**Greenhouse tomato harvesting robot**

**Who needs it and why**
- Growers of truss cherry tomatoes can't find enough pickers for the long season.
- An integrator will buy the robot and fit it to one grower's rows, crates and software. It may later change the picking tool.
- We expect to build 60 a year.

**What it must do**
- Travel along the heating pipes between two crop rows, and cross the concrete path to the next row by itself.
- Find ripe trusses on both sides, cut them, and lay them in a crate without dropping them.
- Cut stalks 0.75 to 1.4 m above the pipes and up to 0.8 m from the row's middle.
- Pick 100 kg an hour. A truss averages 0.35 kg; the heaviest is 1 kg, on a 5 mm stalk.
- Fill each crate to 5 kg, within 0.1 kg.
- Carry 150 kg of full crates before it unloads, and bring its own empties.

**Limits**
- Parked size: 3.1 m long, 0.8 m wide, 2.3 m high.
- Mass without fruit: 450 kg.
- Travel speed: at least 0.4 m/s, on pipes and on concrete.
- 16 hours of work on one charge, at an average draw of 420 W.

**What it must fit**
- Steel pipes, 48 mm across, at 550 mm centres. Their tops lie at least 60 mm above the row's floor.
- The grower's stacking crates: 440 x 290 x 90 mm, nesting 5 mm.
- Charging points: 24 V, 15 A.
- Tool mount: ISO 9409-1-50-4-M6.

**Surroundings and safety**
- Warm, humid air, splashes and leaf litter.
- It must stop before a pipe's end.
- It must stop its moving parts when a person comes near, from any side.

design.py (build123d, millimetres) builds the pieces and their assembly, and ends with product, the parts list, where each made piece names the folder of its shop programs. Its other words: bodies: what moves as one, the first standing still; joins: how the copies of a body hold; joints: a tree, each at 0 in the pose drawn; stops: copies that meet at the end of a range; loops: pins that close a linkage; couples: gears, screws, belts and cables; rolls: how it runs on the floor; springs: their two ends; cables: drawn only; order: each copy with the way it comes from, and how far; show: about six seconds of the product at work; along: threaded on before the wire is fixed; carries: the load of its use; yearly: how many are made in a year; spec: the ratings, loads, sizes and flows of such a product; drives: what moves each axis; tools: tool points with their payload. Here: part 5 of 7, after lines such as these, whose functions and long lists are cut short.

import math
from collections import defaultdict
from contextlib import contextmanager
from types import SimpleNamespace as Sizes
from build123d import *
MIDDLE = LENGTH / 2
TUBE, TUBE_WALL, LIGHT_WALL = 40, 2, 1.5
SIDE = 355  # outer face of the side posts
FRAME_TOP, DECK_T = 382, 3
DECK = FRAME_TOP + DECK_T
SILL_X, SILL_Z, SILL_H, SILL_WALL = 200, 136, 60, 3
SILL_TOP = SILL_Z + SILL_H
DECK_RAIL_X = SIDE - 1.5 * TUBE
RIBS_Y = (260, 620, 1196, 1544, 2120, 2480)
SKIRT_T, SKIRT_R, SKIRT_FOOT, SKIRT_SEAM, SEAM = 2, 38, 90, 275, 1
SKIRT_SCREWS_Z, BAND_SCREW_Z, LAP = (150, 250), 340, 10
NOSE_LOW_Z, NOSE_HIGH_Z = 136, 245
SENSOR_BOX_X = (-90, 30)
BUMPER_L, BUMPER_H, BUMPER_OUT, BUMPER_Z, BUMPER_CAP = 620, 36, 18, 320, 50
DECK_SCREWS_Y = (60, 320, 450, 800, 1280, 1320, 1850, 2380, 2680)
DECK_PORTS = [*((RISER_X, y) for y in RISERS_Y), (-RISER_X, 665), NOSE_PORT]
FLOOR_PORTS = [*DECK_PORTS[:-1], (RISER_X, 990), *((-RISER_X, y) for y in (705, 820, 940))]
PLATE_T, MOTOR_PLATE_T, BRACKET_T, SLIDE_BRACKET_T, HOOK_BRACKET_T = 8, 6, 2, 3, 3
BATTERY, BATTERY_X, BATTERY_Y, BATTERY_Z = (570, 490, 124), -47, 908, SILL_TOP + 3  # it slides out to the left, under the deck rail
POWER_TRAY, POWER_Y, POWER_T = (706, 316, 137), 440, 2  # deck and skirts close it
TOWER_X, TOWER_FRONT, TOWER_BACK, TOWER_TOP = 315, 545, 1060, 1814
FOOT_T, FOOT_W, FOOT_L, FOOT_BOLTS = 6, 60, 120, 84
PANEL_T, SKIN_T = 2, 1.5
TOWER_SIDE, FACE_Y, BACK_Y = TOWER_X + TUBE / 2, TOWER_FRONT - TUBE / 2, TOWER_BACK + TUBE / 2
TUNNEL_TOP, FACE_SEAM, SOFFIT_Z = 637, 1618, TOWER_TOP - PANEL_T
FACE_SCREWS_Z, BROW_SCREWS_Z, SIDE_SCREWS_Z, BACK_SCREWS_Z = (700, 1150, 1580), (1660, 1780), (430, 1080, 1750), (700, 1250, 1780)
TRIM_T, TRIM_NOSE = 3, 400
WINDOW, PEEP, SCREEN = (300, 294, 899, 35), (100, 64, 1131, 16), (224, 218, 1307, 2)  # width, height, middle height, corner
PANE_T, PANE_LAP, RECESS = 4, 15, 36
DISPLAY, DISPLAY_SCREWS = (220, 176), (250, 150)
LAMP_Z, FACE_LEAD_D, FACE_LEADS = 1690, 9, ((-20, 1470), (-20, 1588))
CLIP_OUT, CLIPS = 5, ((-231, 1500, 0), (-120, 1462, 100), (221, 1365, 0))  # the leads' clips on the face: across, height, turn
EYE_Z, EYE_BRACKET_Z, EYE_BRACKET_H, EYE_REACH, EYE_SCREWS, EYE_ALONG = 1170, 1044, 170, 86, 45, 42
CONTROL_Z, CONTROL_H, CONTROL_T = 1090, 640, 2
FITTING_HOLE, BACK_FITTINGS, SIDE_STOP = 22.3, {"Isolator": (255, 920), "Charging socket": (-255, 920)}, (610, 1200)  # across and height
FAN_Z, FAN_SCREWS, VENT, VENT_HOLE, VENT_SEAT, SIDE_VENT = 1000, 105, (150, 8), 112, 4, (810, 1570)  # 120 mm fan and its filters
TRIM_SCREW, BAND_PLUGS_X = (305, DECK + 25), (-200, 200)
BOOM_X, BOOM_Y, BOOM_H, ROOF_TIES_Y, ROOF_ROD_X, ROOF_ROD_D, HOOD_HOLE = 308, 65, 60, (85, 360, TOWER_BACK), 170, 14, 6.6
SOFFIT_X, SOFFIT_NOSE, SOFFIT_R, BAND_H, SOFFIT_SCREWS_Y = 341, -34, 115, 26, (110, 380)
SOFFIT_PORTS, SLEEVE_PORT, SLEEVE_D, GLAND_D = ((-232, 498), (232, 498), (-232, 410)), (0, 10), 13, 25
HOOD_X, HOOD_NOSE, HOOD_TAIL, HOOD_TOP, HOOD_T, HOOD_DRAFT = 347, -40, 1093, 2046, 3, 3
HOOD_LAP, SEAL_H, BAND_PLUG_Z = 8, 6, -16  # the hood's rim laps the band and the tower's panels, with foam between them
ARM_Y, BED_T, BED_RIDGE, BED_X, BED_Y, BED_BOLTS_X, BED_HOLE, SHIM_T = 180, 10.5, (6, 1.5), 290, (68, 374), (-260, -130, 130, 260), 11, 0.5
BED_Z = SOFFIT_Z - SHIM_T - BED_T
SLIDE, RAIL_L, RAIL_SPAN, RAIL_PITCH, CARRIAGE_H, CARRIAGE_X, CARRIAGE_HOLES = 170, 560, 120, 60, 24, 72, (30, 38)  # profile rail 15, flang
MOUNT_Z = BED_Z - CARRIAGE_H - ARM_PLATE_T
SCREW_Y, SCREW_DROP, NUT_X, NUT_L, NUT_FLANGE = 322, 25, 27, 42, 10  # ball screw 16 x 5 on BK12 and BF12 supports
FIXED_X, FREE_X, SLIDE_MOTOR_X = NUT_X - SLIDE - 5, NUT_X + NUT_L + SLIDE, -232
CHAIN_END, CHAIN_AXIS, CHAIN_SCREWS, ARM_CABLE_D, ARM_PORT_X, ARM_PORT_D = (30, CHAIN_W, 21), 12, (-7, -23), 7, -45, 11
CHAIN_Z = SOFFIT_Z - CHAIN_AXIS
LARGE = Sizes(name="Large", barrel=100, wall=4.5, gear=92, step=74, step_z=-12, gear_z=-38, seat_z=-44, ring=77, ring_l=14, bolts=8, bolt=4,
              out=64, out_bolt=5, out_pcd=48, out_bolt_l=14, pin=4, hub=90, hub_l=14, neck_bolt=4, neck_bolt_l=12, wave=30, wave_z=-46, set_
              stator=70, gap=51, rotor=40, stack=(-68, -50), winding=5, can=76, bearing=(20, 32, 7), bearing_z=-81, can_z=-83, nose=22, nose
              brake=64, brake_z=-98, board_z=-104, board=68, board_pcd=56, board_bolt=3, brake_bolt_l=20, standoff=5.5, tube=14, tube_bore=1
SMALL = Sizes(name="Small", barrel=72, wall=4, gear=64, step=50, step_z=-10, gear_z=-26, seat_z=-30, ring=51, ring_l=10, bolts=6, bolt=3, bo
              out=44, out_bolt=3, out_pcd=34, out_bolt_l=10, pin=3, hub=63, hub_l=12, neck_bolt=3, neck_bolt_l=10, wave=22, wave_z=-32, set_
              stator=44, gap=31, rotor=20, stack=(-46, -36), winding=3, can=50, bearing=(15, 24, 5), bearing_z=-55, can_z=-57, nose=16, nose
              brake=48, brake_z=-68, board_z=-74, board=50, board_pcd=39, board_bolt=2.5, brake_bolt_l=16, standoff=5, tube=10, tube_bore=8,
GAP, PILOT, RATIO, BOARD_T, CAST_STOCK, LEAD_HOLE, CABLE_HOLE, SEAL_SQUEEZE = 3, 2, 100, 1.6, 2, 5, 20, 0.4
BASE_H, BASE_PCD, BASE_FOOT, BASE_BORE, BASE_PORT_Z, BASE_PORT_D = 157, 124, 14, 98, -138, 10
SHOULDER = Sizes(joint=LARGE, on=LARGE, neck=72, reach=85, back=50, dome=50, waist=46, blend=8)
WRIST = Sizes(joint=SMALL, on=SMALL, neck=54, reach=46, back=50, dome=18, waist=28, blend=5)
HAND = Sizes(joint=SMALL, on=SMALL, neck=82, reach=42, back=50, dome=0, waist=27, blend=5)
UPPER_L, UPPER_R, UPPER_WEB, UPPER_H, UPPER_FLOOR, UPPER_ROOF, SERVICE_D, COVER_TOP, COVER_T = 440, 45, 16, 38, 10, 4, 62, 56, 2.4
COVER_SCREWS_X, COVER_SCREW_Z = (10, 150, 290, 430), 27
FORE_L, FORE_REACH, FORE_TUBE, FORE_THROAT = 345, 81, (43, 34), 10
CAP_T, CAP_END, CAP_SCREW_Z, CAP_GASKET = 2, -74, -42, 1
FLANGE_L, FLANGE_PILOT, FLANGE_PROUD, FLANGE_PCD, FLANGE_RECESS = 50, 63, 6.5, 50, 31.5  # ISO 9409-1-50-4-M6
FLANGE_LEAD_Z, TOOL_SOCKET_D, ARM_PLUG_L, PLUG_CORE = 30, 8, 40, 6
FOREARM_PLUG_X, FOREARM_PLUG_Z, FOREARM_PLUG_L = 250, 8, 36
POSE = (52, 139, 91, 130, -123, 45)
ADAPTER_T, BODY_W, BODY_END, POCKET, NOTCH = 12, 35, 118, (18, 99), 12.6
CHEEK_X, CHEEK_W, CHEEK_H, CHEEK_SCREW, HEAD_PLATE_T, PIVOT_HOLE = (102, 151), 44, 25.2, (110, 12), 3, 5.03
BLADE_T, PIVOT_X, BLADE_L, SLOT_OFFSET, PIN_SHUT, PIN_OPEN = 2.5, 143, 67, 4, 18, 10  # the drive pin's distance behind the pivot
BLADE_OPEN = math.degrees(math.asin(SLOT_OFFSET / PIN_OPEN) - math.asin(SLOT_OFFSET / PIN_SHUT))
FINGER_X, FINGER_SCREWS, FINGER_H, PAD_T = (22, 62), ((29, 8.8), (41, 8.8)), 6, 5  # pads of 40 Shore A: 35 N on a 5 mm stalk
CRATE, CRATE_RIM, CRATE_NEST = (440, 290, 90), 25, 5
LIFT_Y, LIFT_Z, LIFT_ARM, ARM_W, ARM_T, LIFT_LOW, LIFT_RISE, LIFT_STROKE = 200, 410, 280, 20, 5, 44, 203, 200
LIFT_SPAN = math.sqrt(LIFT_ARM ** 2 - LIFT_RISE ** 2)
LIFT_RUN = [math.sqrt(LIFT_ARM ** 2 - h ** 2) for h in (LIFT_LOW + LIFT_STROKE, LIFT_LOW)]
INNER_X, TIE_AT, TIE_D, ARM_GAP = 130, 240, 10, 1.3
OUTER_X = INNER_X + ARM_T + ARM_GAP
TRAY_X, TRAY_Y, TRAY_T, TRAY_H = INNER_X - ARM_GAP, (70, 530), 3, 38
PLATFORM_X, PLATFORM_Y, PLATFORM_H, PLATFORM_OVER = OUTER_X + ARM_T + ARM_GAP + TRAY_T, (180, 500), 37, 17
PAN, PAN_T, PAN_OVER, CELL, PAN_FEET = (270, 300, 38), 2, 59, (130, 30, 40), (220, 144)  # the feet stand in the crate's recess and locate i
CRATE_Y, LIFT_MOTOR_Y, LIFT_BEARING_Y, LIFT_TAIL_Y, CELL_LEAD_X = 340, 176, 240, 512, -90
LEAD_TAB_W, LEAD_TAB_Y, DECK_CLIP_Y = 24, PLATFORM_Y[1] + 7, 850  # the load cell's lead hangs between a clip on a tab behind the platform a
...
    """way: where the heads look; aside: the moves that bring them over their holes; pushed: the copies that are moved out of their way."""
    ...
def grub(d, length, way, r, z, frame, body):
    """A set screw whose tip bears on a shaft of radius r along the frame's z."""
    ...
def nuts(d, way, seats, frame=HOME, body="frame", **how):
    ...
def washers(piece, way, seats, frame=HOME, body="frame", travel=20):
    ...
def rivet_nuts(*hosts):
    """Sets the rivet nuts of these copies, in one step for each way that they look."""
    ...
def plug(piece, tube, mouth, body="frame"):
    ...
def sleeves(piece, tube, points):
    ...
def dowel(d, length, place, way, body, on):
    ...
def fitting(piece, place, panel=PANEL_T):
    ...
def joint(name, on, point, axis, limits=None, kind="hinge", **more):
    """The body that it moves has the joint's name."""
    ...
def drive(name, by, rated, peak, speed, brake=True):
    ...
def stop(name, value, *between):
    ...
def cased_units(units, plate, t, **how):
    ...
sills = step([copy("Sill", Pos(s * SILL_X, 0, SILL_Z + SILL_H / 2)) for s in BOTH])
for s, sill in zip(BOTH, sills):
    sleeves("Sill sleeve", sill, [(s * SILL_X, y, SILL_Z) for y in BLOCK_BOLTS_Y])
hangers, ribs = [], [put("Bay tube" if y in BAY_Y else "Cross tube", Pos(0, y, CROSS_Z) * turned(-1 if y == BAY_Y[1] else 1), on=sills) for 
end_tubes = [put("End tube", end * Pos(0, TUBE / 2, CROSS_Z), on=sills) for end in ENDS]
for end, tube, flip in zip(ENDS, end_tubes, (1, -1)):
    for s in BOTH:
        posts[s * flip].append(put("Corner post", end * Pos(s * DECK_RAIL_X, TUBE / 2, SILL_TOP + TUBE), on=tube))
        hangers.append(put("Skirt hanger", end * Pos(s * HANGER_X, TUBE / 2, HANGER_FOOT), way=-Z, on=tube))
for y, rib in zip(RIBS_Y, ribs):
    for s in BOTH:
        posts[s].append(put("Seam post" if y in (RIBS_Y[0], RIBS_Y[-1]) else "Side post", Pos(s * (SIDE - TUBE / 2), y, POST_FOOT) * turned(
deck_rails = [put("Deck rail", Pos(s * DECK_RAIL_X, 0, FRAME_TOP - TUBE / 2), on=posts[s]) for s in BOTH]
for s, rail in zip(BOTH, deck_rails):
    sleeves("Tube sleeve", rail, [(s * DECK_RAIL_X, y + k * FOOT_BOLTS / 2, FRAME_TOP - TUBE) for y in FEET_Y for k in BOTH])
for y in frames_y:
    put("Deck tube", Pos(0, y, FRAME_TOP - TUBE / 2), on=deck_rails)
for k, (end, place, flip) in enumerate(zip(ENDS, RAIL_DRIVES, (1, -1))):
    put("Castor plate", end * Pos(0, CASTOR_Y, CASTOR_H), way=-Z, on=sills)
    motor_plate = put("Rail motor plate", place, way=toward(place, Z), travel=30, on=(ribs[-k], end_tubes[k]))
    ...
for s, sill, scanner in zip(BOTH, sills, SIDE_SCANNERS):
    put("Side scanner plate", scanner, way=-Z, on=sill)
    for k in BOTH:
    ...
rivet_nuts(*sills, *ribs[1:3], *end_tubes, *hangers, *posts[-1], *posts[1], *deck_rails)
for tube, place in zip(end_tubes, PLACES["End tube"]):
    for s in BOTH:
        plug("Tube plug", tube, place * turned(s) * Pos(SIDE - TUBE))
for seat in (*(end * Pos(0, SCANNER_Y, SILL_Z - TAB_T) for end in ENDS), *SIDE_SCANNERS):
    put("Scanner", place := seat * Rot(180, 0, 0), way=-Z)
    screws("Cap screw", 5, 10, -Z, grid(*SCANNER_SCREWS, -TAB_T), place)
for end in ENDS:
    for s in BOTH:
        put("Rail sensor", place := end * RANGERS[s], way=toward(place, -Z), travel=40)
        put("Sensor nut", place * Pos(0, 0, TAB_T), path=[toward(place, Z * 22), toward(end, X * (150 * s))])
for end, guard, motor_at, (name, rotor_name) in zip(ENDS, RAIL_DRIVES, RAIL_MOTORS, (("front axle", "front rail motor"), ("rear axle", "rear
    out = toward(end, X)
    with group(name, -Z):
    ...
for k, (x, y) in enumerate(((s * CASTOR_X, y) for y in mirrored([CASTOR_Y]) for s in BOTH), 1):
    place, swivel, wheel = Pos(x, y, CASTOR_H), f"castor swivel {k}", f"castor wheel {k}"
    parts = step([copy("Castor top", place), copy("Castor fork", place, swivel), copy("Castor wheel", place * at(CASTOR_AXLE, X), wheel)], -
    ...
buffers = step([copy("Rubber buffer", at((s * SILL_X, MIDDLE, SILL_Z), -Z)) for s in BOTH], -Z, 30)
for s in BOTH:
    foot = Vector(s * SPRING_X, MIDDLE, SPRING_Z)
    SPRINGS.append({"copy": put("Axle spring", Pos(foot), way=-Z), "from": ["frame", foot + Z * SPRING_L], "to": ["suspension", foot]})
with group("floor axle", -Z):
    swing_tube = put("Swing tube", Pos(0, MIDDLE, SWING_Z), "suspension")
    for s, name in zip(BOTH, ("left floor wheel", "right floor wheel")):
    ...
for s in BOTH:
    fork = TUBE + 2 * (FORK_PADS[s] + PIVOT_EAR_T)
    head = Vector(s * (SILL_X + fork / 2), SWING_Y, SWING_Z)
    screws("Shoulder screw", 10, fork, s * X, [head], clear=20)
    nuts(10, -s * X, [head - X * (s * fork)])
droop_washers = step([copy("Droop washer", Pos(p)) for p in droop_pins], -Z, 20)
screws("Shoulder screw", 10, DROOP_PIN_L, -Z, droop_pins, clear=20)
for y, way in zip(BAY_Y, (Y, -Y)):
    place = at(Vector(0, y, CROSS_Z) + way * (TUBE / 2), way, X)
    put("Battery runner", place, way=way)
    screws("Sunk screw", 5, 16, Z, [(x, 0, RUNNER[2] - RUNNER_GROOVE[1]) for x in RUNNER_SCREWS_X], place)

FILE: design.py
POWER = Pos(0, POWER_Y, SILL_TOP)
with group("power tray", path=[Z * 8, X * 750]):
    rivet_nuts(put("Power tray", POWER))
    for entry in ENTRIES:
        put("Cable entry", POWER * entry, way=toward(entry, Z), travel=20)
    cased_units(POWER_UNITS, POWER, POWER_T)
screws("Cap screw", 6, 16, Z, [(s * SILL_X, y, SILL_TOP + POWER_T) for s in BOTH for y in POWER_SCREWS_Y])
for k, y in enumerate(STACKS_Y, 1):
    name, place = f"stack lift {k}", Pos(0, y, PUSHER_Z)
    with group(name, Z, 250):
        put("Pusher plate", Pos(0, y, SILL_TOP))
        drive(name, step([copy("Pusher", place), copy("Pusher head", place, name)]), 1500, 1500, 30)  # its screw locks itself, which stands as a brake
        screws("Cap screw", 6, 20, -Z, PUSHER_SCREWS, Pos(0, y, SILL_TOP))
    screws("Cap screw", 6, 25, Z, grid(2 * SILL_X, 50), place)
    joint(name, "frame", spot(place, 0, 0, PUSHER[2]), Z, [0, PUSHER_STROKE], "slide")
for end in ENDS:
    put("Sensor box", end * Pos(0, 0, NOSE_HIGH_Z), travel=60)
rivet_nuts(*step([copy(name, Pos(0, 0, FRAME_TOP)) for name in ("Front deck", "Rear deck")], Z, 200))
rivet_nuts(*step([copy("Trim foot", Pos(s * TRIM_SCREW[0], TRIM_NOSE + TRIM_T, DECK)) for s in BOTH]))
screws("Button screw", 5, 16, Z, [(s * DECK_RAIL_X, y, DECK + BRACKET_T * (y == DECK_SCREWS_Y[2])) for s in BOTH for y in DECK_SCREWS_Y])
for name in step([copy("Deck grommet", Pos(x, y, DECK)) for x, y in DECK_PORTS], Z, 20):
    join(name, "Front deck-1", "press")
put("Lead clip", DECK_CLIP := Pos(0, DECK_CLIP_Y, DECK), travel=20, on="Front deck-1", by="glue")
for k, y in enumerate(STACKS_Y, 1):
    put("Stack table", Pos(0, y, BELT_TOP - 5), f"stack lift {k}")
    screws("Sunk screw", 4, 16, Z, TABLE_SCREWS, Pos(0, y, BELT_TOP - 5), f"stack lift {k}")

# ---------------------------------------------------------------- crate lift
LIFT_FOOT, LIFT_TOP = Vector(0, LIFT_Y + LIFT_SPAN, LIFT_Z), Vector(0, LIFT_Y, LIFT_Z + LIFT_RISE)
LIFT_PIVOT, LIFT_ROLLER = Vector(0, LIFT_Y, LIFT_Z), Vector(0, LIFT_Y + LIFT_SPAN, LIFT_Z + LIFT_RISE)
LIFT_MIDDLE, LIFT_MOTOR = (LIFT_FOOT + LIFT_TOP) / 2, at((0, LIFT_MOTOR_Y, LIFT_Z), Y, X)


def lift_pins(point, x0, x1, out, body):
    """Through the plates between x0 and x1, heads outward (1) or inward (-1); the nut seats on the shoulder and leaves the plates free."""
    shoulder = 2 * math.ceil((x1 - x0) / 2)
    for s in BOTH:
        head, way = point + X * (s * (x0 + x1 + out * shoulder) / 2), X * (s * out)
        screws("Shoulder screw", 6, shoulder, way, [head], body=body, clear=14)
        nuts(6, -way, [head - way * shoulder], body=body)


def on_lift_screw(y):
    return at((0, y, LIFT_Z), Y, X)

with group("crate lift"):
    tray = put("Lift tray", Pos(0, 0, DECK))
    with group("lift drive"):
        lift_screw, lift_nut = step([copy("Lift screw", on_lift_screw(LIFT_BEARING_Y), "lift screw"), copy("Lift nut", on_lift_screw(LIFT_FOOT.Y - 20), "lift")])
        put("Drive bar", on_lift_screw(LIFT_FOOT.Y), "lift", Y, 160)
        screws("Cap screw", 4, 20, -Z, LIFT_NUT_SCREWS, on_lift_screw(LIFT_FOOT.Y - 20), "lift")
        for y, way in ((LIFT_BEARING_Y - 16, -Y), (LIFT_TAIL_Y, Y)):
            join(step([copy("Lift support", on_lift_screw(y)), copy("Lift support ring", on_lift_screw(y), "lift screw")], way, 50)[1], lift_screw, "press")
        put("Lift lock nut", on_lift_screw(LIFT_BEARING_Y - 17 - LIFT_LOCK_NUT), "lift screw", -Y, 40)
        put("Lift coupling", on_lift_screw(LIFT_MOTOR_Y + 8), "lift screw", -Y, 40)
        with group("lift motor", -Y, 50):
            put("Lift motor bracket", at(LIFT_MOTOR.position, -Z, Y))
            lift_motor = step([copy("Lift motor", LIFT_MOTOR), copy("Lift motor shaft", LIFT_MOTOR, "lift screw")], -Y, 40)
            screws("Cap screw", 3, 8, Z, [Vector(p) + Z * BRACKET_T for p in SMALL_MOTOR_SCREWS], LIFT_MOTOR)
        for r, z in zip((3.5, 3), COUPLING_SCREWS):
            grub(4, 5, X, r, z, PLACES["Lift coupling"][0], "lift screw")
    screws("Cap screw", 5, 35, Z, [(x, y, LIFT_Z - 2) for x, y in TRAY_BLOCK_SCREWS])
    screws("Button screw", 5, 12, Z, [(x, y, DECK + TRAY_T + BRACKET_T) for x, y in TRAY_MOTOR_SCREWS])
    nuts(5, -Z, [(x, y, DECK) for x, y in (*TRAY_BLOCK_SCREWS, *TRAY_MOTOR_SCREWS)])
    for kind, x, low, high in (("Inner", INNER_X, LIFT_PIVOT, LIFT_ROLLER), ("Outer", OUTER_X, LIFT_FOOT, LIFT_TOP)):
        body, along = f"{kind.lower()} scissor", (high - low).normalized()
        with group(body, Z, 250):
            tie = put(f"{kind} tie", at(low + along * TIE_AT, X), body)
            for s in BOTH:
                put("Scissor arm", at(low + X * (s * x), s * X, along), body, s * X, on=tie)
    lift_pins(LIFT_PIVOT, TRAY_X - TRAY_T, INNER_X + ARM_T, -1, "inner scissor")
    lift_pins(LIFT_MIDDLE, INNER_X, OUTER_X + ARM_T, -1, "outer scissor")
    foot_pins = []
    for s in BOTH:
        put("Lift washer", seat := at(LIFT_FOOT + X * (s * BAR_X), s * X), "lift", travel=40)
        foot_pins += screws("Shoulder screw", 6, FOOT_PIN_L, Z, [Z * (FOOT_PIN_SEAT[2] + FOOT_PIN_L)], seat, "lift", 14)
    PAN_AT = Pos(0, CRATE_Y, LIFT_TOP.Z + PAN_OVER)
    with group("platform"):
        platform = put("Platform", Pos(LIFT_TOP), "platform")
        put("Lead clip", TAB_CLIP := at((CELL_LEAD_X, LEAD_TAB_Y, LIFT_TOP.Z), Y, X), "platform", Y, 20, platform, "glue")
        put("Load cell", Pos(0, CRATE_Y, LIFT_TOP.Z + PLATFORM_OVER), "platform")
        screws("Cap screw", 6, 12, -Z, [(-x, CRATE_Y, LIFT_TOP.Z + PLATFORM_OVER - TRAY_T) for x in CELL_SCREWS], body="platform")
        with group("pan"):
            pan = put("Weighing pan", PAN_AT, "platform")
            for foot in step([copy("Pan foot", PAN_AT * at(p, -Z), "platform") for p in grid(*PAN_FEET)]):
                join(foot, pan, "glue")
            put("Crate fence", PAN_AT * at((0, -PAN[1] / 2, FENCE_H / 2 - PAN[2]), -Y, X), "platform", -Y)
            screws("Button screw", 4, 10, -Y, [(x, -PAN[1] / 2 - PAN_T, -PAN[2] / 2) for x in FENCE_SCREWS], PAN_AT, "platform")
            nuts(4, Y, [(x, PAN_T - PAN[1] / 2, -PAN[2] / 2) for x in FENCE_SCREWS], PAN_AT, "platform")
        screws("Button screw", 4, 12, Z, [(x, 0, 0) for x in CELL_SCREWS], PAN_AT, "platform")
    lift_pins(LIFT_TOP, OUTER_X, PLATFORM_X, 1, "outer scissor")
    lift_pins(LIFT_ROLLER, INNER_X, PLATFORM_X, 1, "inner scissor")
for x, y in TRAY_SCREWS:
    if y < LIFT_Y:
        put("Tray block", Pos(x, y, DECK + TRAY_T) * turned(x / abs(x)))
        screws("Cap screw", 5, 50, Z, [(x, y, DECK + TRAY_T + TRAY_BLOCK[2])])
    else:
        screws("Button screw", 5, 16, Z, [(x, y, DECK + TRAY_T)])
LIFT_RANGE = [run - LIFT_SPAN for run in LIFT_RUN]
joint("lift", "frame", LIFT_FOOT, Y, LIFT_RANGE, "slide")
joint("lift screw", "frame", LIFT_PIVOT, Y)
joint("inner scissor", "frame", LIFT_PIVOT, X)
joint("outer scissor", "lift", LIFT_FOOT, X)
joint("platform", "outer scissor", LIFT_TOP, X)
LOOPS += [{"between": ["inner scissor", "outer scissor"], "at": LIFT_MIDDLE, "axis": X}, {"between": ["platform", "inner scissor"], "at": LIFT_ROLLER, "axis": X, "type": "slot", "along": Y}]
COUPLES.append({"follows": "lift screw", "drive": "lift", "ratio": -360 / 4, "between": [lift_screw, lift_nut], "unit": True})
drive("lift", lift_motor, 950, 950, 40)
for limit in LIFT_RANGE:
    stop("lift", limit, foot_pins[0], tray)
with group("nose lamp"):
    put("Lamp block", Pos(0, NOSE_BLOCK_Y, DECK))
    NOSE_LAMP = at((0, NOSE_BLOCK_Y - NOSE_BLOCK[1] / 2, DECK + NOSE_LAMP_Z), -Y)
    step([copy("Lamp bezel", NOSE_LAMP), copy("Lamp lens", NOSE_LAMP)], -Y, 60)
    put("Panel nut", NOSE_LAMP * at((0, 0, -NOSE_BLOCK[1]), -Z), way=Y, travel=20)
screws("Cap screw", 5, 40, Z, [(x, y, DECK + NOSE_BLOCK[2] / 2) for x, y in LAMP_BLOCK_SCREWS], clear=40)
put("Top block", place := Pos(TOP_BLOCK_X, NOSE_BLOCK_Y, DECK + NOSE_BLOCK[2]))
screws("Cap screw", 5, 30, Z, [(0, 0, TOP_BLOCK[2])], place)

# ---------------------------------------------------------------- conveyor
GEARBOX = at((LANE_W / 2 + CHEEK_T - LANE_X, SHAFT_Y, SHAFT_Z), X, -Z)
BEARING = at((LANE_X - LANE_W / 2 - CHEEK_T, SHAFT_Y, SHAFT_Z), -X, Z)
for x, side, y, back in CHEEKS:
    cheek, place = f"{'Right' if side * back > 0 else 'Left'} {'cheek' if back > 0 else 'tail cheek'}", Pos(x, y, DECK) * turned(back)
    if x * side > 0 or back < 0:
        put(cheek, place)
    elif side > 0:
        with group("gearbox cheek"):
            put(cheek, place)
            conveyor_motor = step([copy("Conveyor motor", GEARBOX), copy("Conveyor motor hub", GEARBOX, "conveyor")], X, 30)
            screws("Cap screw", 4, 12, -Z, [(28 - z, across, -CHEEK_T) for across, z in GEARBOX_SCREWS], GEARBOX)
    else:
        with group("bearing cheek"):
            put(cheek, place)
            step([copy("Flange bearing", BEARING), copy("Flange bearing ring", BEARING, "conveyor")], -X, 30)
            screws("Sunk screw", 6, 20, X, BEARING_HOLES, place)
            nuts(6, Z, [(s * BEARING_SCREWS / 2, 0, 5.5) for s in BOTH], BEARING)
step([copy("Conveyor stand", Pos(s * (LANE_X + LANE_W / 2), y, DECK) * turned(s)) for s in BOTH for y in STANDS_Y])
screws("Button screw", 5, 16, Z, [(x, y, DECK + CHEEK_T) for x, y in (*CHEEK_SCREWS, *STAND_SCREWS)])
drums = {}
for s, side in zip(BOTH, ("Left", "Right")):
    idler = f"{side.lower()} idler"
    with group(f"{side.lower()} beam"):
        rivet_nuts(beam := put("Conveyor beam", Pos(s * LANE_X, MIDDLE, BEAM_Z) * turned(s)))
        for y, turn in zip(BEAM_Y, (-90, 90)):
            plug("Beam plug", beam, Pos(s * LANE_X, y, BEAM_Z) * Rot(0, 0, turn))
    with group(f"{side.lower()} guide"):
        put(f"{side} guide", at((s * (GUIDE_X + GUIDE_T), GUIDE_Y, GUIDE_Z[1]), -s * Y, -s * X))
        put("Crate stop", Pos(s * GUIDE_X, GUIDE_Y, STOP_Z) * Rot(0, 90 - 90 * s, 0), way=-Y)
        screws("Button screw", 4, 12, s * X, [(s * (GUIDE_X + 2 * GUIDE_T), y, STOP_Z) for y in STOP_SCREWS_Y])
        nuts(4, -s * X, [(s * GUIDE_X, y, STOP_Z) for y in STOP_SCREWS_Y])
        put("Crate ramp", Pos(s * (GUIDE_X + GUIDE_T), CRATE_Y, GUIDE_Z[1]) * turned(s), way=s * X)
        screws("Button screw", 4, 12, s * X, [(s * (GUIDE_X + GUIDE_T + RAMP_T), y, STOP_Z) for y in RAMP_SCREWS_Y])
        nuts(4, -s * X, [(s * GUIDE_X, y, STOP_Z) for y in RAMP_SCREWS_Y])
        put("Stop plate", Pos(s * (LIP_SCREW_X - 17), STOP_PLATE_Y, GUIDE_Z[1]))
        screws("Button screw", 4, 12, Z, [(s * LIP_SCREW_X, STOP_PLATE_Y - back, GUIDE_Z[1] + RAMP_T) for back in LIP_SCREWS])
        nuts(4, -Z, [(s * LIP_SCREW_X, STOP_PLATE_Y - back, GUIDE_Z[1] - GUIDE_T) for back in LIP_SCREWS])
        if s < 0:
            step([copy("Crate sensor", at((-GUIDE_X - GUIDE_T, y, SENSOR_Z), -X, Y)) for y in SENSORS_Y], -X, 30)
            screws("Button screw", 3, 10, X, [(-GUIDE_X, y + k * SENSOR_SCREWS / 2, SENSOR_Z) for y in SENSORS_Y for k in BOTH])
    screws("Button screw", 5, 20, s * X, [(s * (GUIDE_X + GUIDE_T), y, BEAM_Z) for y in (*BEAM_ENDS_Y, *STANDS_Y)])
    screws("Button screw", 5, 16, -s * X, [(s * (LANE_X - LANE_W / 2 - CHEEK_T), y, BEAM_Z) for y in BEAM_ENDS_Y], clear=1, aside=[Z * 300])
    drums[s], place = [put("Belt drum", at((s * LANE_X, SHAFT_Y, SHAFT_Z), X, Z), "conveyor", -Y)], at((s * LANE_X, IDLER_Y, SHAFT_Z), X, Y)
    with group(idler, Y):
        drums[s].append(put("Idler drum", place, idler))
        for k in BOTH:
            put("Shaft bush", place * at((0, 0, k * DRUM_W / 2), -k * Z), idler, k * X, 20, drums[s][1], "press")
        put("Idler shaft", place, way=X)
    screws("Set screw", 5, 2 * JACK_RUN, X, [(JACK_RUN, 0, k * JACK_X) for k in BOTH], place)
    joint(idler, "frame", (s * LANE_X, IDLER_Y, SHAFT_Z), X)
put("Cross shaft", at((0, SHAFT_Y, SHAFT_Z), X), "conveyor", X, 480)
grub(5, 5, -X, SHAFT_D / 2, 45, GEARBOX, "conveyor")
grub(4, 4, Y, SHAFT_D / 2, 14.5, BEARING, "conveyor")
screws("Set screw", 6, 12, Z, [(s * LANE_X, SHAFT_Y, SHAFT_Z + SHAFT_D / 2 + 12) for s in BOTH], body="conveyor", clear=30)
joint("conveyor", "frame", (0, SHAFT_Y, SHAFT_Z), X)
drive("conveyor", conveyor_motor, 5, 5, 270, brake=False)
for s, idler in zip(BOTH, ("left idler", "right idler")):  # endless belts, slipped on from the inside while the inner cheeks are off
    COUPLES.append({"follows": idler, "drive": "conveyor", "between": drums[s][::-1], "belt": put("Conveyor belt", at((s * LANE_X, SHAFT_Y, SHAFT_Z), X, Y), in_place="wound")})

# ---------------------------------------------------------------- tower frame and store frame, MIG welded
with group("tower frame"):
    tower_posts = {}
    for piece, y in (("front post", TOWER_FRONT), ("back post", TOWER_BACK)):
        tower_posts[y] = [put(f"{side} {piece}", Pos(s * TOWER_X, y, TOWER_FOOT), on=put("Foot plate", Pos(s * DECK_RAIL_X, y, DECK) * turned(s))) for s, side in zip(BOTH, ("Left", "Right"))]
    floor_ties = [put("Floor tie", Pos(0, y, TUNNEL_TOP + TUBE / 2) * turned(s), way=-Y, on=tower_posts[y]) for y, s in ((TOWER_FRONT, 1), (TOWER_BACK, -1))]
    for y, z in ((TOWER_FRONT, FACE_SEAM), (TOWER_BACK, 850)):
        put("Tower tie", Pos(0, y, z), way=-Y, on=tower_posts[y])
    booms = [put("Boom", Pos(s * BOOM_X, 0, TOWER_TOP + BOOM_H / 2), on=[pair[k] for pair in tower_posts.values()]) for k, s in enumerate(BOTH)]
    ties = [put("Bed tie" if y < TOWER_FRONT else "Roof tie", Pos(0, y, TOWER_TOP + TUBE / 2), on=booms) for y in ROOF_TIES_Y]
    for tie, y in zip(ties, ROOF_TIES_Y[:2]):
        sleeves("Tube sleeve", tie, [(x, y, TOWER_TOP) for x in BED_BOLTS_X])
    for x, y in ROOF_RODS:
        put("Roof rod", Pos(x, y, TOWER_TOP + TUBE), on=ties[1 if y < TOWER_FRONT else 2])
    rivet_nuts(*tower_posts[TOWER_FRONT], *tower_posts[TOWER_BACK], *floor_ties, *booms)
    for boom, place in zip(booms, PLACES["Boom"]):
        for y, turn in ((BOOM_Y, -90), (BACK_Y, 90)):
            plug("Boom plug", boom, place * Pos(0, y, 0) * Rot(0, 0, turn))
HOOKS = [(k, s, Pos(s * HOOK_X, y, HOOK_Z) * turned(s)) for k, y in enumerate(STACKS_Y, 1) for s in BOTH]
with group("store frame"):
    portals, brackets, store_legs = [], [], []
    for y in PORTALS_Y:
        legs = [put("Store leg", at((s * DECK_RAIL_X, y, TOWER_FOOT + LEG_L / 2), s * X, Z), on=put("Foot plate", Pos(s * DECK_RAIL_X, y, DECK) * turned(s))) for s in BOTH]
        portals.append(put("Store portal", Pos(0, y, PORTAL_Z + STORE_TUBE / 2), on=legs))
        store_legs += legs
    store_rails = {s: put("Store rail", at((s * (STACK_X + STORE_TUBE / 2), STORE_MIDDLE, STORE_RAIL_Z + STORE_RAIL_H / 2), Z, s * Y), on=portals) for s in BOTH}
    top_rails = []
    for s in BOTH:
        angles = [put("Stack post", Pos(s * STACK_X, y + k * STACK_Y, STACK_FOOT) * Rot(0, 0, 135 + 90 * k - 45 * s * k), way=-s * X, on=store_rails[s])
                  for y in STACKS_Y for k in BOTH]
        top_rails.append(put("Top rail", at((s * (STACK_X + TOP_TUBE / 2), STACKS_Y[1], STORE_TOP - TOP_TUBE / 2), s * X, Y), way=s * X, on=angles))
    for y in (STACKS_Y[0] - STACK_Y - TOP_TUBE / 2, STACKS_Y[-1] + STACK_Y + TOP_TUBE / 2):
        put("Top tie", Pos(0, y, STORE_TOP - TOP_TUBE / 2), on=top_rails)
    for _, s, place in HOOKS:
        brackets.append(put("Hook bracket", place, way=s * X, on=store_rails[s]))
    CONSOLE_AT = at((0, CONSOLE_Y, PORTAL_Z + 10), Y, -X)
    put("Rear console", CONSOLE_AT, way=Y, on=portals[1])
    rivet_nuts(*store_legs, *store_rails.values(), *top_rails)
    for leg, place in zip(store_legs, PLACES["Store leg"]):
        plug("Portal plug", leg, place * Pos(LEG_L / 2))
    for cap, tube, length in (("Rail plug", "Store rail", STORE_L), ("Top plug", "Top rail", TOP_RAIL_L)):
        for k, place in enumerate(PLACES[tube], 1):
            for s in BOTH:
                plug(cap, f"{tube}-{k}", place * turned(s) * Pos(length / 2))
for x, y, _ in (p for y in FEET_Y for p in grid(2 * DECK_RAIL_X, FOOT_BOLTS, y=y)):
    washers("Foot washer", Z, [(x, y, TOWER_FOOT)])
    screws("Cap screw", 8, 65, Z, [(x, y, TOWER_FOOT + 4)])
    past_post = [Y * math.copysign(45, y - rib) for rib in RIBS_Y if abs(y - rib) < 30]
    nuts(8, -Z, [(x, y, FRAME_TOP - TUBE)], path=[Z * -20, *past_post, X * math.copysign(100, x)])
for (k, s, place), bracket in zip(HOOKS, brackets):
    name, motor_at = f"{'left' if s < 0 else 'right'} hook {k}", place * at((0, -HOOK_FORK / 2 - 3, 0), Y, -X)
    hook = put("Stack hook", place * at((0, 0, 0), -Y, X), name, toward(place, -X))
    hook_motor = step([copy("Hook motor", motor_at), copy("Hook motor shaft", motor_at * Rot(0, 0, -90), name)], toward(place, -Y), 45)
    for x, y, _ in HOOK_MOTOR_SCREWS:
        screws("Cap screw", 4, 10, Z, [(x, y, 3)], motor_at, aside=[Y * math.copysign(28, y), X * 150])
    screws("Set screw", 5, 8, -Z, [(0, 7 - HOOK_L / 2, -11.5)], place, name, 20, [X * 150])
    put("Pin 8x40", place * at((0, HOOK_L / 2 - 25, 0), Y), name, toward(place, Y), 50)
    screws("Set screw", 5, 8, -Z, [(0, HOOK_L / 2 - 7, -12)], place, name, 20, [X * 150])
    joint(name, "frame", place.position, s * Y, [0, HOOK_SWING])
    # A stack rests on the hook's stop, and the table lifts it off before the hook swings; the driver limits the motor to 1.2 A.
    drive(name, hook_motor, 3.5, 7, 60)  # its worm locks itself, which stands as a brake
    for limit in (0, HOOK_SWING):
        stop(name, limit, hook, bracket)
for piece, point in CONSOLE_FITTINGS.items():
    fitting(piece, CONSOLE_AT * Pos(*point, PANEL_T))

# ---------------------------------------------------------------- controls and the tower's skin
with group("tower floor", X, 700):
    tower_floor = put("Tower floor", Pos(0, 0, FLOOR_Z))
    for name in step([copy("Floor grommet", Pos(x, y, FLOOR_Z + SKIN_T)) for x, y in FLOOR_PORTS], Z, 20):
        join(name, tower_floor, "press")
for y, way in zip(FLOOR_Y, (Y, -Y)):
    screws("Button screw", 5, 12, way, [Vector(x, y, TUNNEL_TOP + TUBE / 2) + way * SKIN_T for x in FLOOR_SCREWS_X])
CONTROL = at((0, TOWER_BACK - TUBE / 2, CONTROL_Z + CONTROL_H / 2), -Y, X)
rivet_nuts(put("Control plate", CONTROL, way=-Y))
screws("Button screw", 5, 16, Z, grid(2 * TOWER_X, CONTROL_H - 50, CONTROL_T), CONTROL)
cased_units(CONTROL_UNITS, CONTROL, CONTROL_T, clear=130, aside=[Y * 800])


def vent(place, length, behind=0):
    """place: on the panel's outside, with y up; behind: what the screws hold on its inside."""
    put("Vent filter", place, way=toward(place, Z))
    screws("Button screw", 4, length, Z, grid(FAN_SCREWS, FAN_SCREWS, VENT_SEAT), place)
    nuts(4, -Z, grid(FAN_SCREWS, FAN_SCREWS, -SKIN_T - behind), place)


def behind_face(z):
    return at((0, FACE_Y, z), Y, X)


def clip_at(x, z, turn):
    return at((x, FACE_Y - PANEL_T, z), -Y, X) * Rot(0, 0, turn)


with group("face", path=[Y * -30, Z * 60, Y * -200]):
    face = put("Face panel")
    for piece, (_, _, z, _) in (("Window", WINDOW), ("Peep window", PEEP), ("Screen recess", SCREEN)):
        put(piece, behind_face(z), way=Y, on=face, by="glue")  # with an elastic adhesive whose 1 mm bead isn't drawn
    step([copy("Lead grommet", at((x, FACE_Y - PANEL_T, z), -Y)) for x, z in FACE_LEADS], -Y, 20)
    for clip in CLIPS:
        put("Lead clip", clip_at(*clip), way=-Y, travel=20, on=face, by="glue")
    for insert in step([copy("Display insert", behind_face(SCREEN[2]) * Pos(p)) for p in grid(*DISPLAY_SCREWS, RECESS)], Y, 20):
        join(insert, "Screen recess-1", "press")
    put("Display", behind_face(SCREEN[2]) * Pos(0, 0, RECESS), way=Y)
    screws("Button screw", 4, 10, Z, grid(*DISPLAY_SCREWS, RECESS + 3), behind_face(SCREEN[2]))
with group("brow", -Y):
    put("Brow panel")
    put("Brow grommet", at((ARM_PORT_X, FACE_Y - PANEL_T, CHAIN_Z), -Y), way=-Y, travel=20)
    fitting("Status lamp", at((0, FACE_Y - PANEL_T, LAMP_Z), -Y))
screws("Button screw", 5, 12, -Y, [(s * TOWER_X, FACE_Y - PANEL_T, z) for s in BOTH for z in (*FACE_SCREWS_Z, *BROW_SCREWS_Z)])
with group("back", path=[Y * 50, Z * 1500]):
    put("Back panel")
    for piece, (x, z) in BACK_FITTINGS.items():
        fitting(piece, at((x, BACK_Y + SKIN_T, z), Y), SKIN_T)
    put("Fan", at((0, BACK_Y, FAN_Z), -Y, X), way=-Y)
    vent(at((0, BACK_Y + SKIN_T, FAN_Z), Y, -X), 40, 25)
screws("Button screw", 5, 12, Y, [(s * TOWER_X, BACK_Y + SKIN_T, z) for s in BOTH for z in BACK_SCREWS_Z])
EYES = {}
for s, side in zip(BOTH, ("Left", "Right")):
    flip = Vector(s, 1, 1)
    seat, back = (Vector(*(a * b for a, b in zip(v, flip))) for v in (EYE_SEAT, BEVEL))
    bracket = at(seat + Z * EYE_BRACKET_Z, -s * Z, Z.cross(back) * s)
    EYES[s] = bracket * at((EYE_REACH - 14, EYE_WING - EYE_T, -s * (EYE_Z - EYE_BRACKET_Z)), -Y, Z)
    with group(f"{side.lower()} post", path=[Vector(36 * s, -132), X * (200 * s)]):
        rivet_nuts(put(f"{side} trim", Pos(0, 0, TRIM_MIDDLE) * Rot(0, 90 - 90 * s, 0)))
        put(f"{side} camera bracket", bracket, way=-s * X)
        screws("Button screw", 4, 12, X, [(EYE_T, 0, -s * (z - EYE_BRACKET_Z)) for z in EYE_SCREWS_Z], bracket)
        put("Row camera", EYES[s], way=-Y)
        screws("Button screw", 3, 6, -Z, [(i * EYE_SCREWS / 2, 0, -EYE_T) for i in BOTH], EYES[s])
    screws("Button screw", 5, 16, s * X, [(s * (TOWER_SIDE + TRIM_T), TOWER_FRONT - LAP, z) for z in SIDE_SCREWS_Z])
    screws("Button screw", 4, 12, -Y, [(s * TRIM_SCREW[0], TRIM_NOSE, TRIM_SCREW[1])])
    skin = s * (TOWER_SIDE + SKIN_T)
    with group(f"{side.lower()} side", s * X):
        put("Side panel", Pos(skin - (s + 1) * SKIN_T / 2, 0, 0))
        fitting("Side stop button", at((skin, *SIDE_STOP), s * X), SKIN_T)
        vent(at((skin, *SIDE_VENT), s * X, s * Y), 12)
    screws("Button screw", 5, 12, s * X, [(skin, y, z) for y in (TOWER_FRONT + LAP, TOWER_BACK) for z in SIDE_SCREWS_Z])

# ---------------------------------------------------------------- the store's guards
for s in BOTH:
    with group(f"{'left' if s < 0 else 'right'} guard", path=[Z * 4, X * (150 * s)]):
        rivet_nuts(put("Store guard", Pos(0, STORE_MIDDLE, DECK) * turned(s)))
    for x, z in ((GUARD_FOOT_X, DECK), (LEDGE_SCREWS_X[0], STORE_RAIL_TOP)):
        screws("Button screw", 5, 16, Z, [(s * x, y, z + STORE_GUARD_T) for y in STORE_SCREWS_Y])
put("Front lid", Pos(0, 0, STORE_RAIL_TOP), path=[Z * 4, X * 700])
with group("rear lid", path=[Z * 4, X * 700]):
    put("Rear lid", Pos(0, 0, STORE_RAIL_TOP))
    step([copy("Lead grommet", Pos(x, y, STORE_RAIL_TOP + PANEL_T)) for x, y in CONSOLE_PORTS], Z, 20)
screws("Button screw", 5, 16, Z, [(s * LEDGE_SCREWS_X[0], STORE_MIDDLE + y, STORE_RAIL_TOP + PANEL_T) for s in BOTH for y in LID_SCREWS])
for s in BOTH:
    step([copy("Leg guard", at((s * (STORE_GUARD_X + SKIN_T / 2), y, 0), k * X, k * Y)) for y, k in zip(PORTALS_Y, (1, -1))], s * X)
    screws("Button screw", 5, 12, s * X, [(s * (STORE_GUARD_X + SKIN_T), y, z) for y in PORTALS_Y for z in LEG_SCREWS_Z])
    put("Store wall", Pos(0, STORE_MIDDLE, 0) * turned(s), path=[Z * 2, X * (350 * s)])
    screws("Button screw", 5, 12, Z, [(s * LEDGE_SCREWS_X[1], y, WALL_FOOT + STORE_WALL_T) for y in STORE_SCREWS_Y])
    screws("Button screw", 5, 12, s * X, [(s * (STORE_WALL_X + STORE_WALL_T), y, STORE_TOP - TOP_TUBE / 2) for y in STORE_SCREWS_Y])
seam_screws = [Vector(0, STORE_MIDDLE + s * WALL_SEAM_Y, z) for s in BOTH for z in WALL_SEAM_Z]
screws("Button screw", 5, 10, X, [p + X * STORE_WALL_T for p in seam_screws])
nuts(5, -X, [p - X * STORE_WALL_T for p in seam_screws])

# ---------------------------------------------------------------- canopy and cross slide
with group("soffit", -Y, 600):
    put("Canopy band", Pos(0, 0, SOFFIT_Z), way=-Z, on=put("Soffit", Pos(0, 0, SOFFIT_Z)))
    step([copy(piece, Pos(x, SOFFIT_NOSE, SOFFIT_Z + BAND_PLUG_Z) * Rot(turn, 0, 0)) for piece, x, turn in zip(("Band plug", "Lead grommet"), BAND_PLUGS_X, (0, 90))], -Y, 20)
screws("Button screw", 5, 12, -Z, [(s * BOOM_X, y, SOFFIT_Z) for s in BOTH for y in SOFFIT_SCREWS_Y], clear=30)

for name in step([copy("Soffit grommet", Pos(x, y, TOWER_TOP)) for x, y in SOFFIT_PORTS], Z, 20):
    join(name, "Soffit-1", "press")
put("Sleeve gland", Pos(*SLEEVE_PORT, SOFFIT_Z), way=-Z, travel=40)
put("Gland nut", Pos(*SLEEVE_PORT, TOWER_TOP), travel=20)


def chain_end(body):
    place = CHAIN_ENDS[body]
    put("Chain end", place, body, toward(place, Z), 30)
    screws("Button screw", 4, 8, -Z, [(x, 0, -BRACKET_T) for x in CHAIN_SCREWS], place, body)


chain_end("frame")
MOUNT = Pos(0, ARM_Y, MOUNT_Z)


def on_slide_screw(x):
    return at((x, SCREW_Y, BED_Z - SCREW_DROP), X, Y)


washers("Bed shim", -Z, [(x, y, SOFFIT_Z) for x, y in BED_BOLTS], travel=60)  # peeled so that the bolts don't pull the bed to the welded frame's shape
with group("cross slide", -Z):
    put("Slide bed", Pos(0, 0, BED_Z))
    for s in BOTH:
        under = at((0, ARM_Y + s * RAIL_SPAN / 2, BED_Z), -Z, X)
        step([copy("Guide rail", under), *(copy("Carriage", under * Pos(i * CARRIAGE_X), "slide") for i in BOTH)], -Z)
    screws("Cap screw", 4, 20, -Z, [(x, y, BED_Z - 9.7) for x, y in RAIL_SCREWS if abs(x) != RAIL_PITCH])
    screws("Cap screw", 4, 20, -Z, [(x, y, BED_Z - 9.7) for x, y in RAIL_SCREWS if abs(x) == RAIL_PITCH], pushed={f"Carriage-{k}": X * (i * RAIL_PITCH) for k, i in enumerate(BOTH * 2, 1)})
    with group("slide drive", -Z):
        slide_screw, slide_nut = step([copy("Slide screw", on_slide_screw(FIXED_X), "slide screw"), copy("Slide nut", on_slide_screw(NUT_X), "slide")])
        nut_block = put("Nut block", on_slide_screw(NUT_X + NUT_FLANGE), "slide", X, 240)
        nut_screws = screws("Cap screw", 5, 20, -Z, NUT_SCREWS, on_slide_screw(NUT_X), "slide")
        supports = []
        for piece, x, way in (("Fixed support", FIXED_X - FIXED_SUPPORT[0], -X), ("Free support", FREE_X, X)):
            housing, race = step([copy(piece, on_slide_screw(x)), copy(f"{piece} ring", on_slide_screw(x), "slide screw")], way, 60)
            join(race, slide_screw, "press")
            supports.append(housing)
        put("Slide lock nut", on_slide_screw(FIXED_X - SLIDE_JOURNAL), "slide screw", -X, 40)
        put("Slide coupling", on_slide_screw(SLIDE_MOTOR_X + 14), "slide screw", -X, 40)
        SLIDE_MOTOR = on_slide_screw(SLIDE_MOTOR_X)
        with group("slide motor", -X, 50):
            put("Slide motor bracket", Pos(SLIDE_MOTOR.position))
            slide_motor = step([copy("Slide motor", SLIDE_MOTOR), copy("Slide motor shaft", SLIDE_MOTOR, "slide screw")], -X, 40)
            screws("Cap screw", 3, 8, Z, [Vector(p) + Z * SLIDE_BRACKET_T for p in SMALL_MOTOR_SCREWS], SLIDE_MOTOR)
        for r, z in zip((3.5, 5), COUPLING_SCREWS):
            grub(4, 5, X, r, z, PLACES["Slide coupling"][0], "slide screw")
    screws("Cap screw", 5, 40, -Z, [(x, y, BED_Z - SCREW_DROP - 7) for x, y in SUPPORT_SCREWS])
    screws("Button screw", 5, 12, -Z, [(x, y, BED_Z - 3) for x, y in SLIDE_BRACKET_SCREWS])
    put("Chain bracket", body="slide", way=Y)
    screws("Button screw", 4, 8, Y, [p + Y * BRACKET_T for p in CHAIN_BRACKET_SCREWS], body="slide")
    chain_end("slide")
    arm_plate = put("Arm plate", MOUNT, "slide", -Z)
    screws("Cap screw", 5, 16, -Z, CARRIAGE_SCREWS, MOUNT * Pos(0, 0, 6), "slide")
    screws("Cap screw", 5, 20, -Z, TONGUE_SCREWS, MOUNT * Pos(0, 0, 6), "slide")
    for point in circle_of(BASE_PCD, 2, -6, 90):
        dowel(6, 16, MOUNT * Pos(point), -Z, "slide", arm_plate)
washers("Bed washer", -Z, [(x, y, BED_Z) for x, y in BED_BOLTS], travel=60)
screws("Cap screw", 8, 70, -Z, [(x, y, BED_Z - 1.6) for x, y in BED_BOLTS], clear=60)
nuts(8, Z, [(x, y, TOWER_TOP + TUBE) for x, y in BED_BOLTS])
joint("slide", "frame", MOUNT.position, X, [-SLIDE, SLIDE], "slide")
joint("slide screw", "frame", SLIDE_MOTOR.position, X)
COUPLES.append({"follows": "slide screw", "drive": "slide", "ratio": -360 / 5, "between": [slide_screw, slide_nut], "unit": True})
drive("slide", slide_motor, 360, 1000, 250)
stop("slide", -SLIDE, nut_screws[0], supports[0])
stop("slide", SLIDE, nut_block, supports[1])


# ---------------------------------------------------------------- arm
def on_hub(output, link):
    return output * neck_face(link).location.inverse()


J1 = MOUNT * at((0, 0, -BASE_H), -Z, X)
SHOULDER_AT = on_hub(OUT1 := J1 * Rot(0, 0, POSE[0]), SHOULDER)
J2 = SHOULDER_AT * Pos(0, 0, SHOULDER.reach)
UPPER_AT = J2 * Rot(0, 0, POSE[1])
J3 = (OUT3 := UPPER_AT * Pos(UPPER_L)) * Rot(0, 0, POSE[2])
FORE_AT = J3 * Pos(0, 0, -SHOULDER.reach)
J4 = FORE_AT * Pos(FORE_L, 0, FORE_REACH)
WRIST_AT = on_hub(OUT4 := J4 * Rot(0, 0, POSE[3]), WRIST)
J5 = WRIST_AT * Pos(0, 0, WRIST.reach)
HAND_AT = on_hub(OUT5 := J5 * Rot(0, 0, POSE[4]), HAND)
J6 = HAND_AT * Pos(0, 0, HAND.reach)
FLANGE_AT = J6 * Rot(0, 0, POSE[5])
ADAPTER_AT = FLANGE_AT * Pos(0, 0, FLANGE_L)
TOOL = ADAPTER_AT * Rot(0, 0, TOOL_TURN) * at((0, 0, 0), -X, Z)
SOCKETS = {}


def cartridge(name, j, seat, output, holder, driven):
    """Builds a joint on the bench and screws it into its casting. holder: the body of the casting; driven: that of the output."""
    front, spin = toward(seat, Z), f"{name} rotor"

    def add_on(piece, body, way=-front, place=seat, **how):
        return put(f"{j.name} {piece}", place, body, way, 130, **how)

    with group(f"{name} cartridge", front):
        races = seat * Pos(0, 0, j.front_z)
        gear = step([copy(f"{j.name} reducer", seat, holder), copy(f"{j.name} reducer output", output, driven), copy(f"{j.name} wave generator", seat, spin),
                     copy(f"{j.name} input inner ring", races, spin), copy(f"{j.name} input outer ring", races, driven)])
        with group(spin, -front, 130):  # the bearing is pressed on while the shaft's nose stands on the anvil
            shaft, races = add_on("rotor shaft", spin), seat * Pos(0, 0, j.bearing_z)
            magnets = add_on("rotor", spin, on=shaft, by="glue")
            inner, outer = step([copy(f"{j.name} bearing inner", races, spin), copy(f"{j.name} bearing outer", races, holder)], -front, 60)
            join(inner, shaft, "press")
        join(shaft, gear[2], "glue")
        join(gear[3], shaft, "glue")
        grub(j.set_screw, j.set_screw, X, j.nose / 2, (j.wave_z + j.gear_z) / 2, seat, spin)
        with group(f"{name} stator", -front, 100):
            can = add_on("motor can", holder)
            put("Lead bush", seat * Pos(j.lead_r, 0, j.bearing_z + j.bearing[2] - 7), holder, front, 60, can, "press")
            windings = add_on("stator", holder, front, on=can, by="glue")
        join(outer, can, "glue")
        step([copy(f"{j.name} brake", seat, holder), copy(f"{j.name} brake disc", seat, spin)], -front, 40)
        screws("Cap screw", j.board_bolt, j.brake_bolt_l, -Z, brake_bolts(j, j.brake_z), seat, holder)
        add_on("rotor encoder", spin, on=shaft, by="glue")  # it stops on the brake's hub
        add_on("tube bush", spin, place=seat * Pos(0, 0, j.board_z + 2), on=shaft, by="press")
        step([copy(f"{j.name} standoff", seat * at(p, -Z), holder) for p in board_bolts(j, j.brake_z)], -front, 20)
        add_on("drive board", holder, place=seat * at((0, 0, j.board_z), -Z, X))
        screws("Cap screw", j.board_bolt, 5, -Z, board_bolts(j, j.board_z - BOARD_T), seat, holder)
        add_on("output encoder", driven, place=output, on=add_on("cable tube", driven, place=output, on=gear[1], by="glue"), by="glue")
        SOCKETS[name] = put("Joint socket", output, driven, front, 20, gear[1], "press")
    screws("Cap screw", j.bolt, j.bolt_l, Z, gear_bolts(j, j.step_z), seat, holder, 25)
    add_on("gap seal", holder, front)
    joint(spin, holder, seat.position, front)
    COUPLES.append({"follows": spin, "drive": name, "ratio": -RATIO if driven == name else RATIO, "between": [gear[2], gear[1]], "unit": True})
    drive(name, [windings, magnets], *((80, 150, 144) if j is LARGE else (7.8, 28, 180)))  # j1 to j3 are limited by the motor, at 65% efficiency; j4 to j6 by the reducer


def output_screws(name, j, output, body):
    """Fastens a link or its hub on a joint's output, and plugs the link's harness in."""
    screws("Cap screw", j.out_bolt, j.out_bolt_l, Z, out_bolts(j, hub_seat(j)), output, body)
    put("Joint plug", output, body, toward(output, Z), 40, SOCKETS[name], "press")


@contextmanager
def next_link(j, output, body):
    """The link is built aside with its own cartridge, plugged in, and then pushed over the hub."""
    put(f"{j.name} hub", output, body, toward(output, Z))
    output_screws(body, j, output, body)
    with group(f"link on {body}", toward(output, Z), 100):
        yield
    for point, way in neck_screws(j, Plane.XY):
        screws("Sunk screw", j.neck_bolt, j.neck_bolt_l, way, [point], output, body)


FOREARM_PLUG_AT = FORE_AT * at((FOREARM_PLUG_X, 0, FOREARM_PLUG_Z), X)
with group("arm", -Z, 40):
    arm_base = put("Arm base", J1, "slide")
    put("Base bush", J1 * at((BASE_BORE / 2 - 1, 0, BASE_PORT_Z), X), "slide", toward(J1, X), 30, arm_base, "press")
    cartridge("j1", LARGE, J1, OUT1, "slide", "j1")
    with next_link(LARGE, OUT1, "j1"):
        shoulder = put("Shoulder", SHOULDER_AT, "j1")
        cartridge("j2", LARGE, J2, UPPER_AT, "j1", "j2")
    put("Upper arm", UPPER_AT, "j2", toward(J2, Z))
    output_screws("j2", LARGE, UPPER_AT, "j2")
    with group("forearm", toward(J2, -Z), 60):
        put("Forearm", FORE_AT, "j3")
        cartridge("j3", LARGE, J3, OUT3, "j3", "j2")
        put("Forearm plug", FOREARM_PLUG_AT, "j3", path=[toward(FORE_AT, X * (FORE_L - FOREARM_PLUG_X)), toward(FORE_AT, Z * 150)])  # joined outside the wrist's mouth, and pushed in with its loop
        cartridge("j4", SMALL, J4, OUT4, "j3", "j4")
    output_screws("j3", LARGE, OUT3, "j2")
    with next_link(SMALL, OUT4, "j4"):
        put("Wrist housing", WRIST_AT, "j4")
        cartridge("j5", SMALL, J5, OUT5, "j4", "j5")
    with next_link(SMALL, OUT5, "j5"):
        hand_housing = put("Hand housing", HAND_AT, "j5")
        cartridge("j6", SMALL, J6, FLANGE_AT, "j5", "j6")
    with next_link(SMALL, FLANGE_AT, "j6"):
        flange = put("Tool flange", FLANGE_AT, "j6")
        tool_socket = put("Tool socket", TOOL_SOCKET := FLANGE_AT * at((FLANGE_OUTLINE[3][0], 0, FLANGE_LEAD_Z), X), "j6", toward(FLANGE_AT, X), 15, flange, "press")
    step([copy("Service plug", UPPER_AT * Pos(x, y, UPPER_H), "j2") for x, y in UPPER_ENDS], toward(J2, Z), 20)
    put("Arm cover", UPPER_AT, "j2", toward(J2, Z))
    put("Cover gasket", HAND_AT * Pos(0, 0, -HAND.back - CAP_GASKET), "j5", toward(HAND_AT, -Z), 40, hand_housing, "glue")
    put("Hand cover", HAND_AT, "j5", path=[toward(HAND_AT, Z * -16), toward(HAND_AT, X * -90)])
    for s in BOTH:
        screws("Button screw", 3, 8, s * Y, [(x, s * UPPER_R, COVER_SCREW_Z) for x in COVER_SCREWS_X], UPPER_AT, "j2")
        screws("Button screw", 3, 6, s * Y, [(0, s * (SMALL.barrel / 2 + 0.4 + CAP_T), CAP_SCREW_Z)], HAND_AT, "j5")
for point in base_bolts(0):
    screws("Cap screw", 8, 25, Z, [point + Z * (BASE_FOOT - BASE_H)], J1, "slide", aside=[point * 2])
# The arm's own ranges. Its controller stores each joint's turn count, and keeps to limits taught in this machine, which guard tower, canopy and the sleeve outside the arm; these aren't listed
for k, (frame, limit, drawn) in enumerate(zip((J1, J2, J3, J4, J5, J6), (360, 360, 165, 360, 360, 360), POSE)):
    joint(f"j{k + 1}", f"j{k}" if k else "slide", frame.position, toward(frame, Z), [-limit - drawn, limit - drawn])

# ---------------------------------------------------------------- cutter
AHEAD, OVER = toward(TOOL, X), toward(TOOL, Z)
dowel(6, 16, ADAPTER_AT * Pos(polar(FLANGE_PCD / 2, 180, -6)), AHEAD, "j6", flange)
JAWS = {name: TOOL * Pos(PIVOT_X) * Rot(90 - 90 * s, 0, 0) * Pos(0, 0, 0.02) * Rot(0, 0, BLADE_OPEN) for s, name in zip(BOTH, ("lower jaw", "upper jaw"))}
with group("cutter", AHEAD, 40):
    tool_body = put("Tool body", TOOL, "j6")
    put("Tool adapter", ADAPTER_AT, "j6", -AHEAD)
    screws("Cap screw", 4, 12, -X, [Vector(p) + X * 6 for p in ADAPTER_SCREWS], TOOL, "j6")
    with group("jaws", OVER):
        tool_actuator = step([copy("Tool actuator", TOOL, "j6"), copy("Push rod", TOOL, "cutter")])
        put("Clevis", TOOL * Pos(CLEVIS_X), "cutter", AHEAD)
        for name, place in JAWS.items():
            put("Blade", place, name, AHEAD)
        put("Pin 4x12", TOOL * Pos(PIVOT_X - PIN_OPEN, 0, -CLEVIS_W / 2), "cutter", OVER, 22)  # captive between the cheeks
    screws("Button screw", 3, 10, -Z, [(x, 0, -BODY_W / 2) for x in ACTUATOR_SCREWS_X], TOOL, "j6")
    halves = (TOOL, TOOL * Rot(180, 0, 0))
    for half in halves:
        put("Wave washer", half * Pos(PIVOT_X, 0, CHEEK_FACE - 0.5), "j6", toward(half, Z), 30)
        put("Cheek", half, "j6", toward(half, Z))
    put("Pin 5x50", TOOL * Pos(PIVOT_X, 0, -CHEEK_H), "j6", OVER, 60)  # captive between the head plates, so that the blades change without a press
    for half in halves:
        put("Head plate", half * Pos(0, 0, CHEEK_H), "j6", toward(half, Z))
        screws("Button screw", 4, 20, Z, [(CHEEK_SCREW[0], s * CHEEK_SCREW[1], CHEEK_H + HEAD_PLATE_T) for s in BOTH], half, "j6")
    put("Finger shim", JAWS["upper jaw"] * Pos(0, 0, -BLADE_T), "upper jaw", -OVER)
    for name, z, way, seat, length in (("upper jaw", -BLADE_T - FINGER_H, Z, BLADE_T, 10), ("lower jaw", BLADE_T, -Z, 0, 8)):
        finger = put("Clamp finger", JAWS[name] * Pos(0, 0, z), name, -OVER)
        put("Clamp pad", JAWS[name] * Pos(0, 0, z), name, -OVER, on=finger, by="glue")
        screws("Button screw", 3, length, way, [(x, y, seat) for x, y in FINGER_SCREWS], JAWS[name], name)
for point in circle_of(FLANGE_PCD, 4, 0, 45):
    screws("Cap screw", 6, 14, Z, [point + Z * (ADAPTER_T - 6.5)], ADAPTER_AT, "j6", aside=[point * 2])
WRIST_EYE_AT = TOOL * WRIST_EYE_PLANE.location
with group("wrist camera", toward(TOOL, Y), 60):
    put("Wrist camera bracket", TOOL, "j6")
    put("Wrist camera", WRIST_EYE_AT, "j6", toward(WRIST_EYE_AT, Z))
    screws("Button screw", 3, 6, -Z, [(s * 9, 0, -BRACKET_T) for s in BOTH], WRIST_EYE_AT, "j6")
screws("Button screw", 3, 6, Y, [(x, BODY_W / 2 + BRACKET_T, 0) for x in WRIST_EYE_X], TOOL, "j6")
put("Tool plug", TOOL_SOCKET, "j6", toward(TOOL_SOCKET, Z), 20, tool_socket, "press")
put("Arm strap", OUT1 * Pos(0, 0, 3) * Rot(0, 0, 60), "j1", on=shoulder, by="tie", in_place="tied")
put("Arm plug", ARM_PLUG := at((126, ARM_Y - 4, 1692), Z), "slide", X)
for z in (22.5, 38):
    put("Cable tie", FLANGE_AT * Pos(0, 0, z) * Rot(0, 0, -90), "j6", on=flange, by="tie", in_place="tied")
joint("cutter", "j6", spot(TOOL, CLEVIS_X, 0, 0), AHEAD, [PIN_OPEN - PIN_SHUT, 0], "slide")
drive("cutter", tool_actuator, 600, 600, 10)  # 230 to 340 N at the stalk; its screw locks itself, which stands as a brake
for name, place in JAWS.items():
    joint(name, "j6", spot(TOOL, PIVOT_X, 0, 0), OVER)
    LOOPS.append({"between": [name, "cutter"], "at": spot(TOOL, PIVOT_X - PIN_OPEN, 0, 0), "axis": OVER, "type": "slot", "along": toward(place, SLOT_WAY)})

# ---------------------------------------------------------------- battery, hood, skirts and crates
battery = put("Battery", way=-X, travel=620)
screws("Cap screw", 6, 16, -X, [Vector(p) - X * BATTERY_TAB_T for p in BATTERY_SCREWS])
put("Rubber buffer", at((BATTERY_STOP_X, BATTERY_Y, BATTERY_Z), -Z), way=-Z)  # meets the left sill with the pack half out; taken off once a trolley stands under it
BATTERY_PLUGS = [at(pole, -X, -Y) for pole in POLES]
for place in BATTERY_PLUGS:
    put("Battery plug", place, way=-X, travel=40, on=battery, by="press")
with group("hood", travel=260):
    hood = put("Hood", Pos(0, 0, TOWER_TOP))
    for piece in ("Band seal", "Tower seal"):
        put(piece, Pos(0, 0, TOWER_TOP), way=-Z, travel=30, on=hood, by="glue")
step([copy("Hood washer", Pos(x, y, HOOD_TOP)) for x, y in ROOF_RODS], Z, 20)
screws("Button screw", 5, 12, Z, [(x, y, HOOD_TOP + 1) for x, y in ROOF_RODS])
for end in ENDS:
    out = toward(end, -Y)
    step([copy("Nose skirt", end), copy("Nose band", end)], out, 300)
    put("Bumper", end * Pos(0, -SKIRT_T, BUMPER_Z), way=out)
    screws("Button screw", 5, 12, -Y, [(x, -SKIRT_T, z) for x, z in (*NOSE_SCREWS, *((x, NOSE_HIGH_Z) for x in SENSOR_BOX_X))], end)
    screws("Button screw", 5, 20, -Y, [(s * DECK_RAIL_X, -SKIRT_T - 6, BUMPER_Z) for s in BOTH], end)
for end in ENDS:
    step([copy("Side skirt", end), copy("Side band", end)], toward(end, X))
    screws("Button screw", 5, 12, X, [(SIDE + SKIRT_T, y, z) for y in (*SIDE_SCREWS_Y, *mirrored([RIBS_Y[0] - LAP])) for z in (*SKIRT_SCREWS_Z, BAND_SCREW_Z)], end)
put("Crate", PAN_AT, "crate", travel=40)
joint("crate", "platform", PAN_AT.position, Z, [0, 40], "slide", loose=True)
below, STORE_WAY = (), STORE_TOP - STACK_FOOT + 20  # in use the crates come and go over the conveyor's rear end

for k in range(6):
    below = put("Crate", Pos(0, STACKS_Y[0], HOOK_Z + HOOK_RISE + CRATE_RIM - CRATE[2] + k * (CRATE[2] - CRATE_NEST)), "empty crates", travel=STORE_WAY, on=below, by="rests")
joint("empty crates", "frame", (0, STACKS_Y[0], HOOK_Z), Z, [0, STORE_WAY], "slide", loose=True)
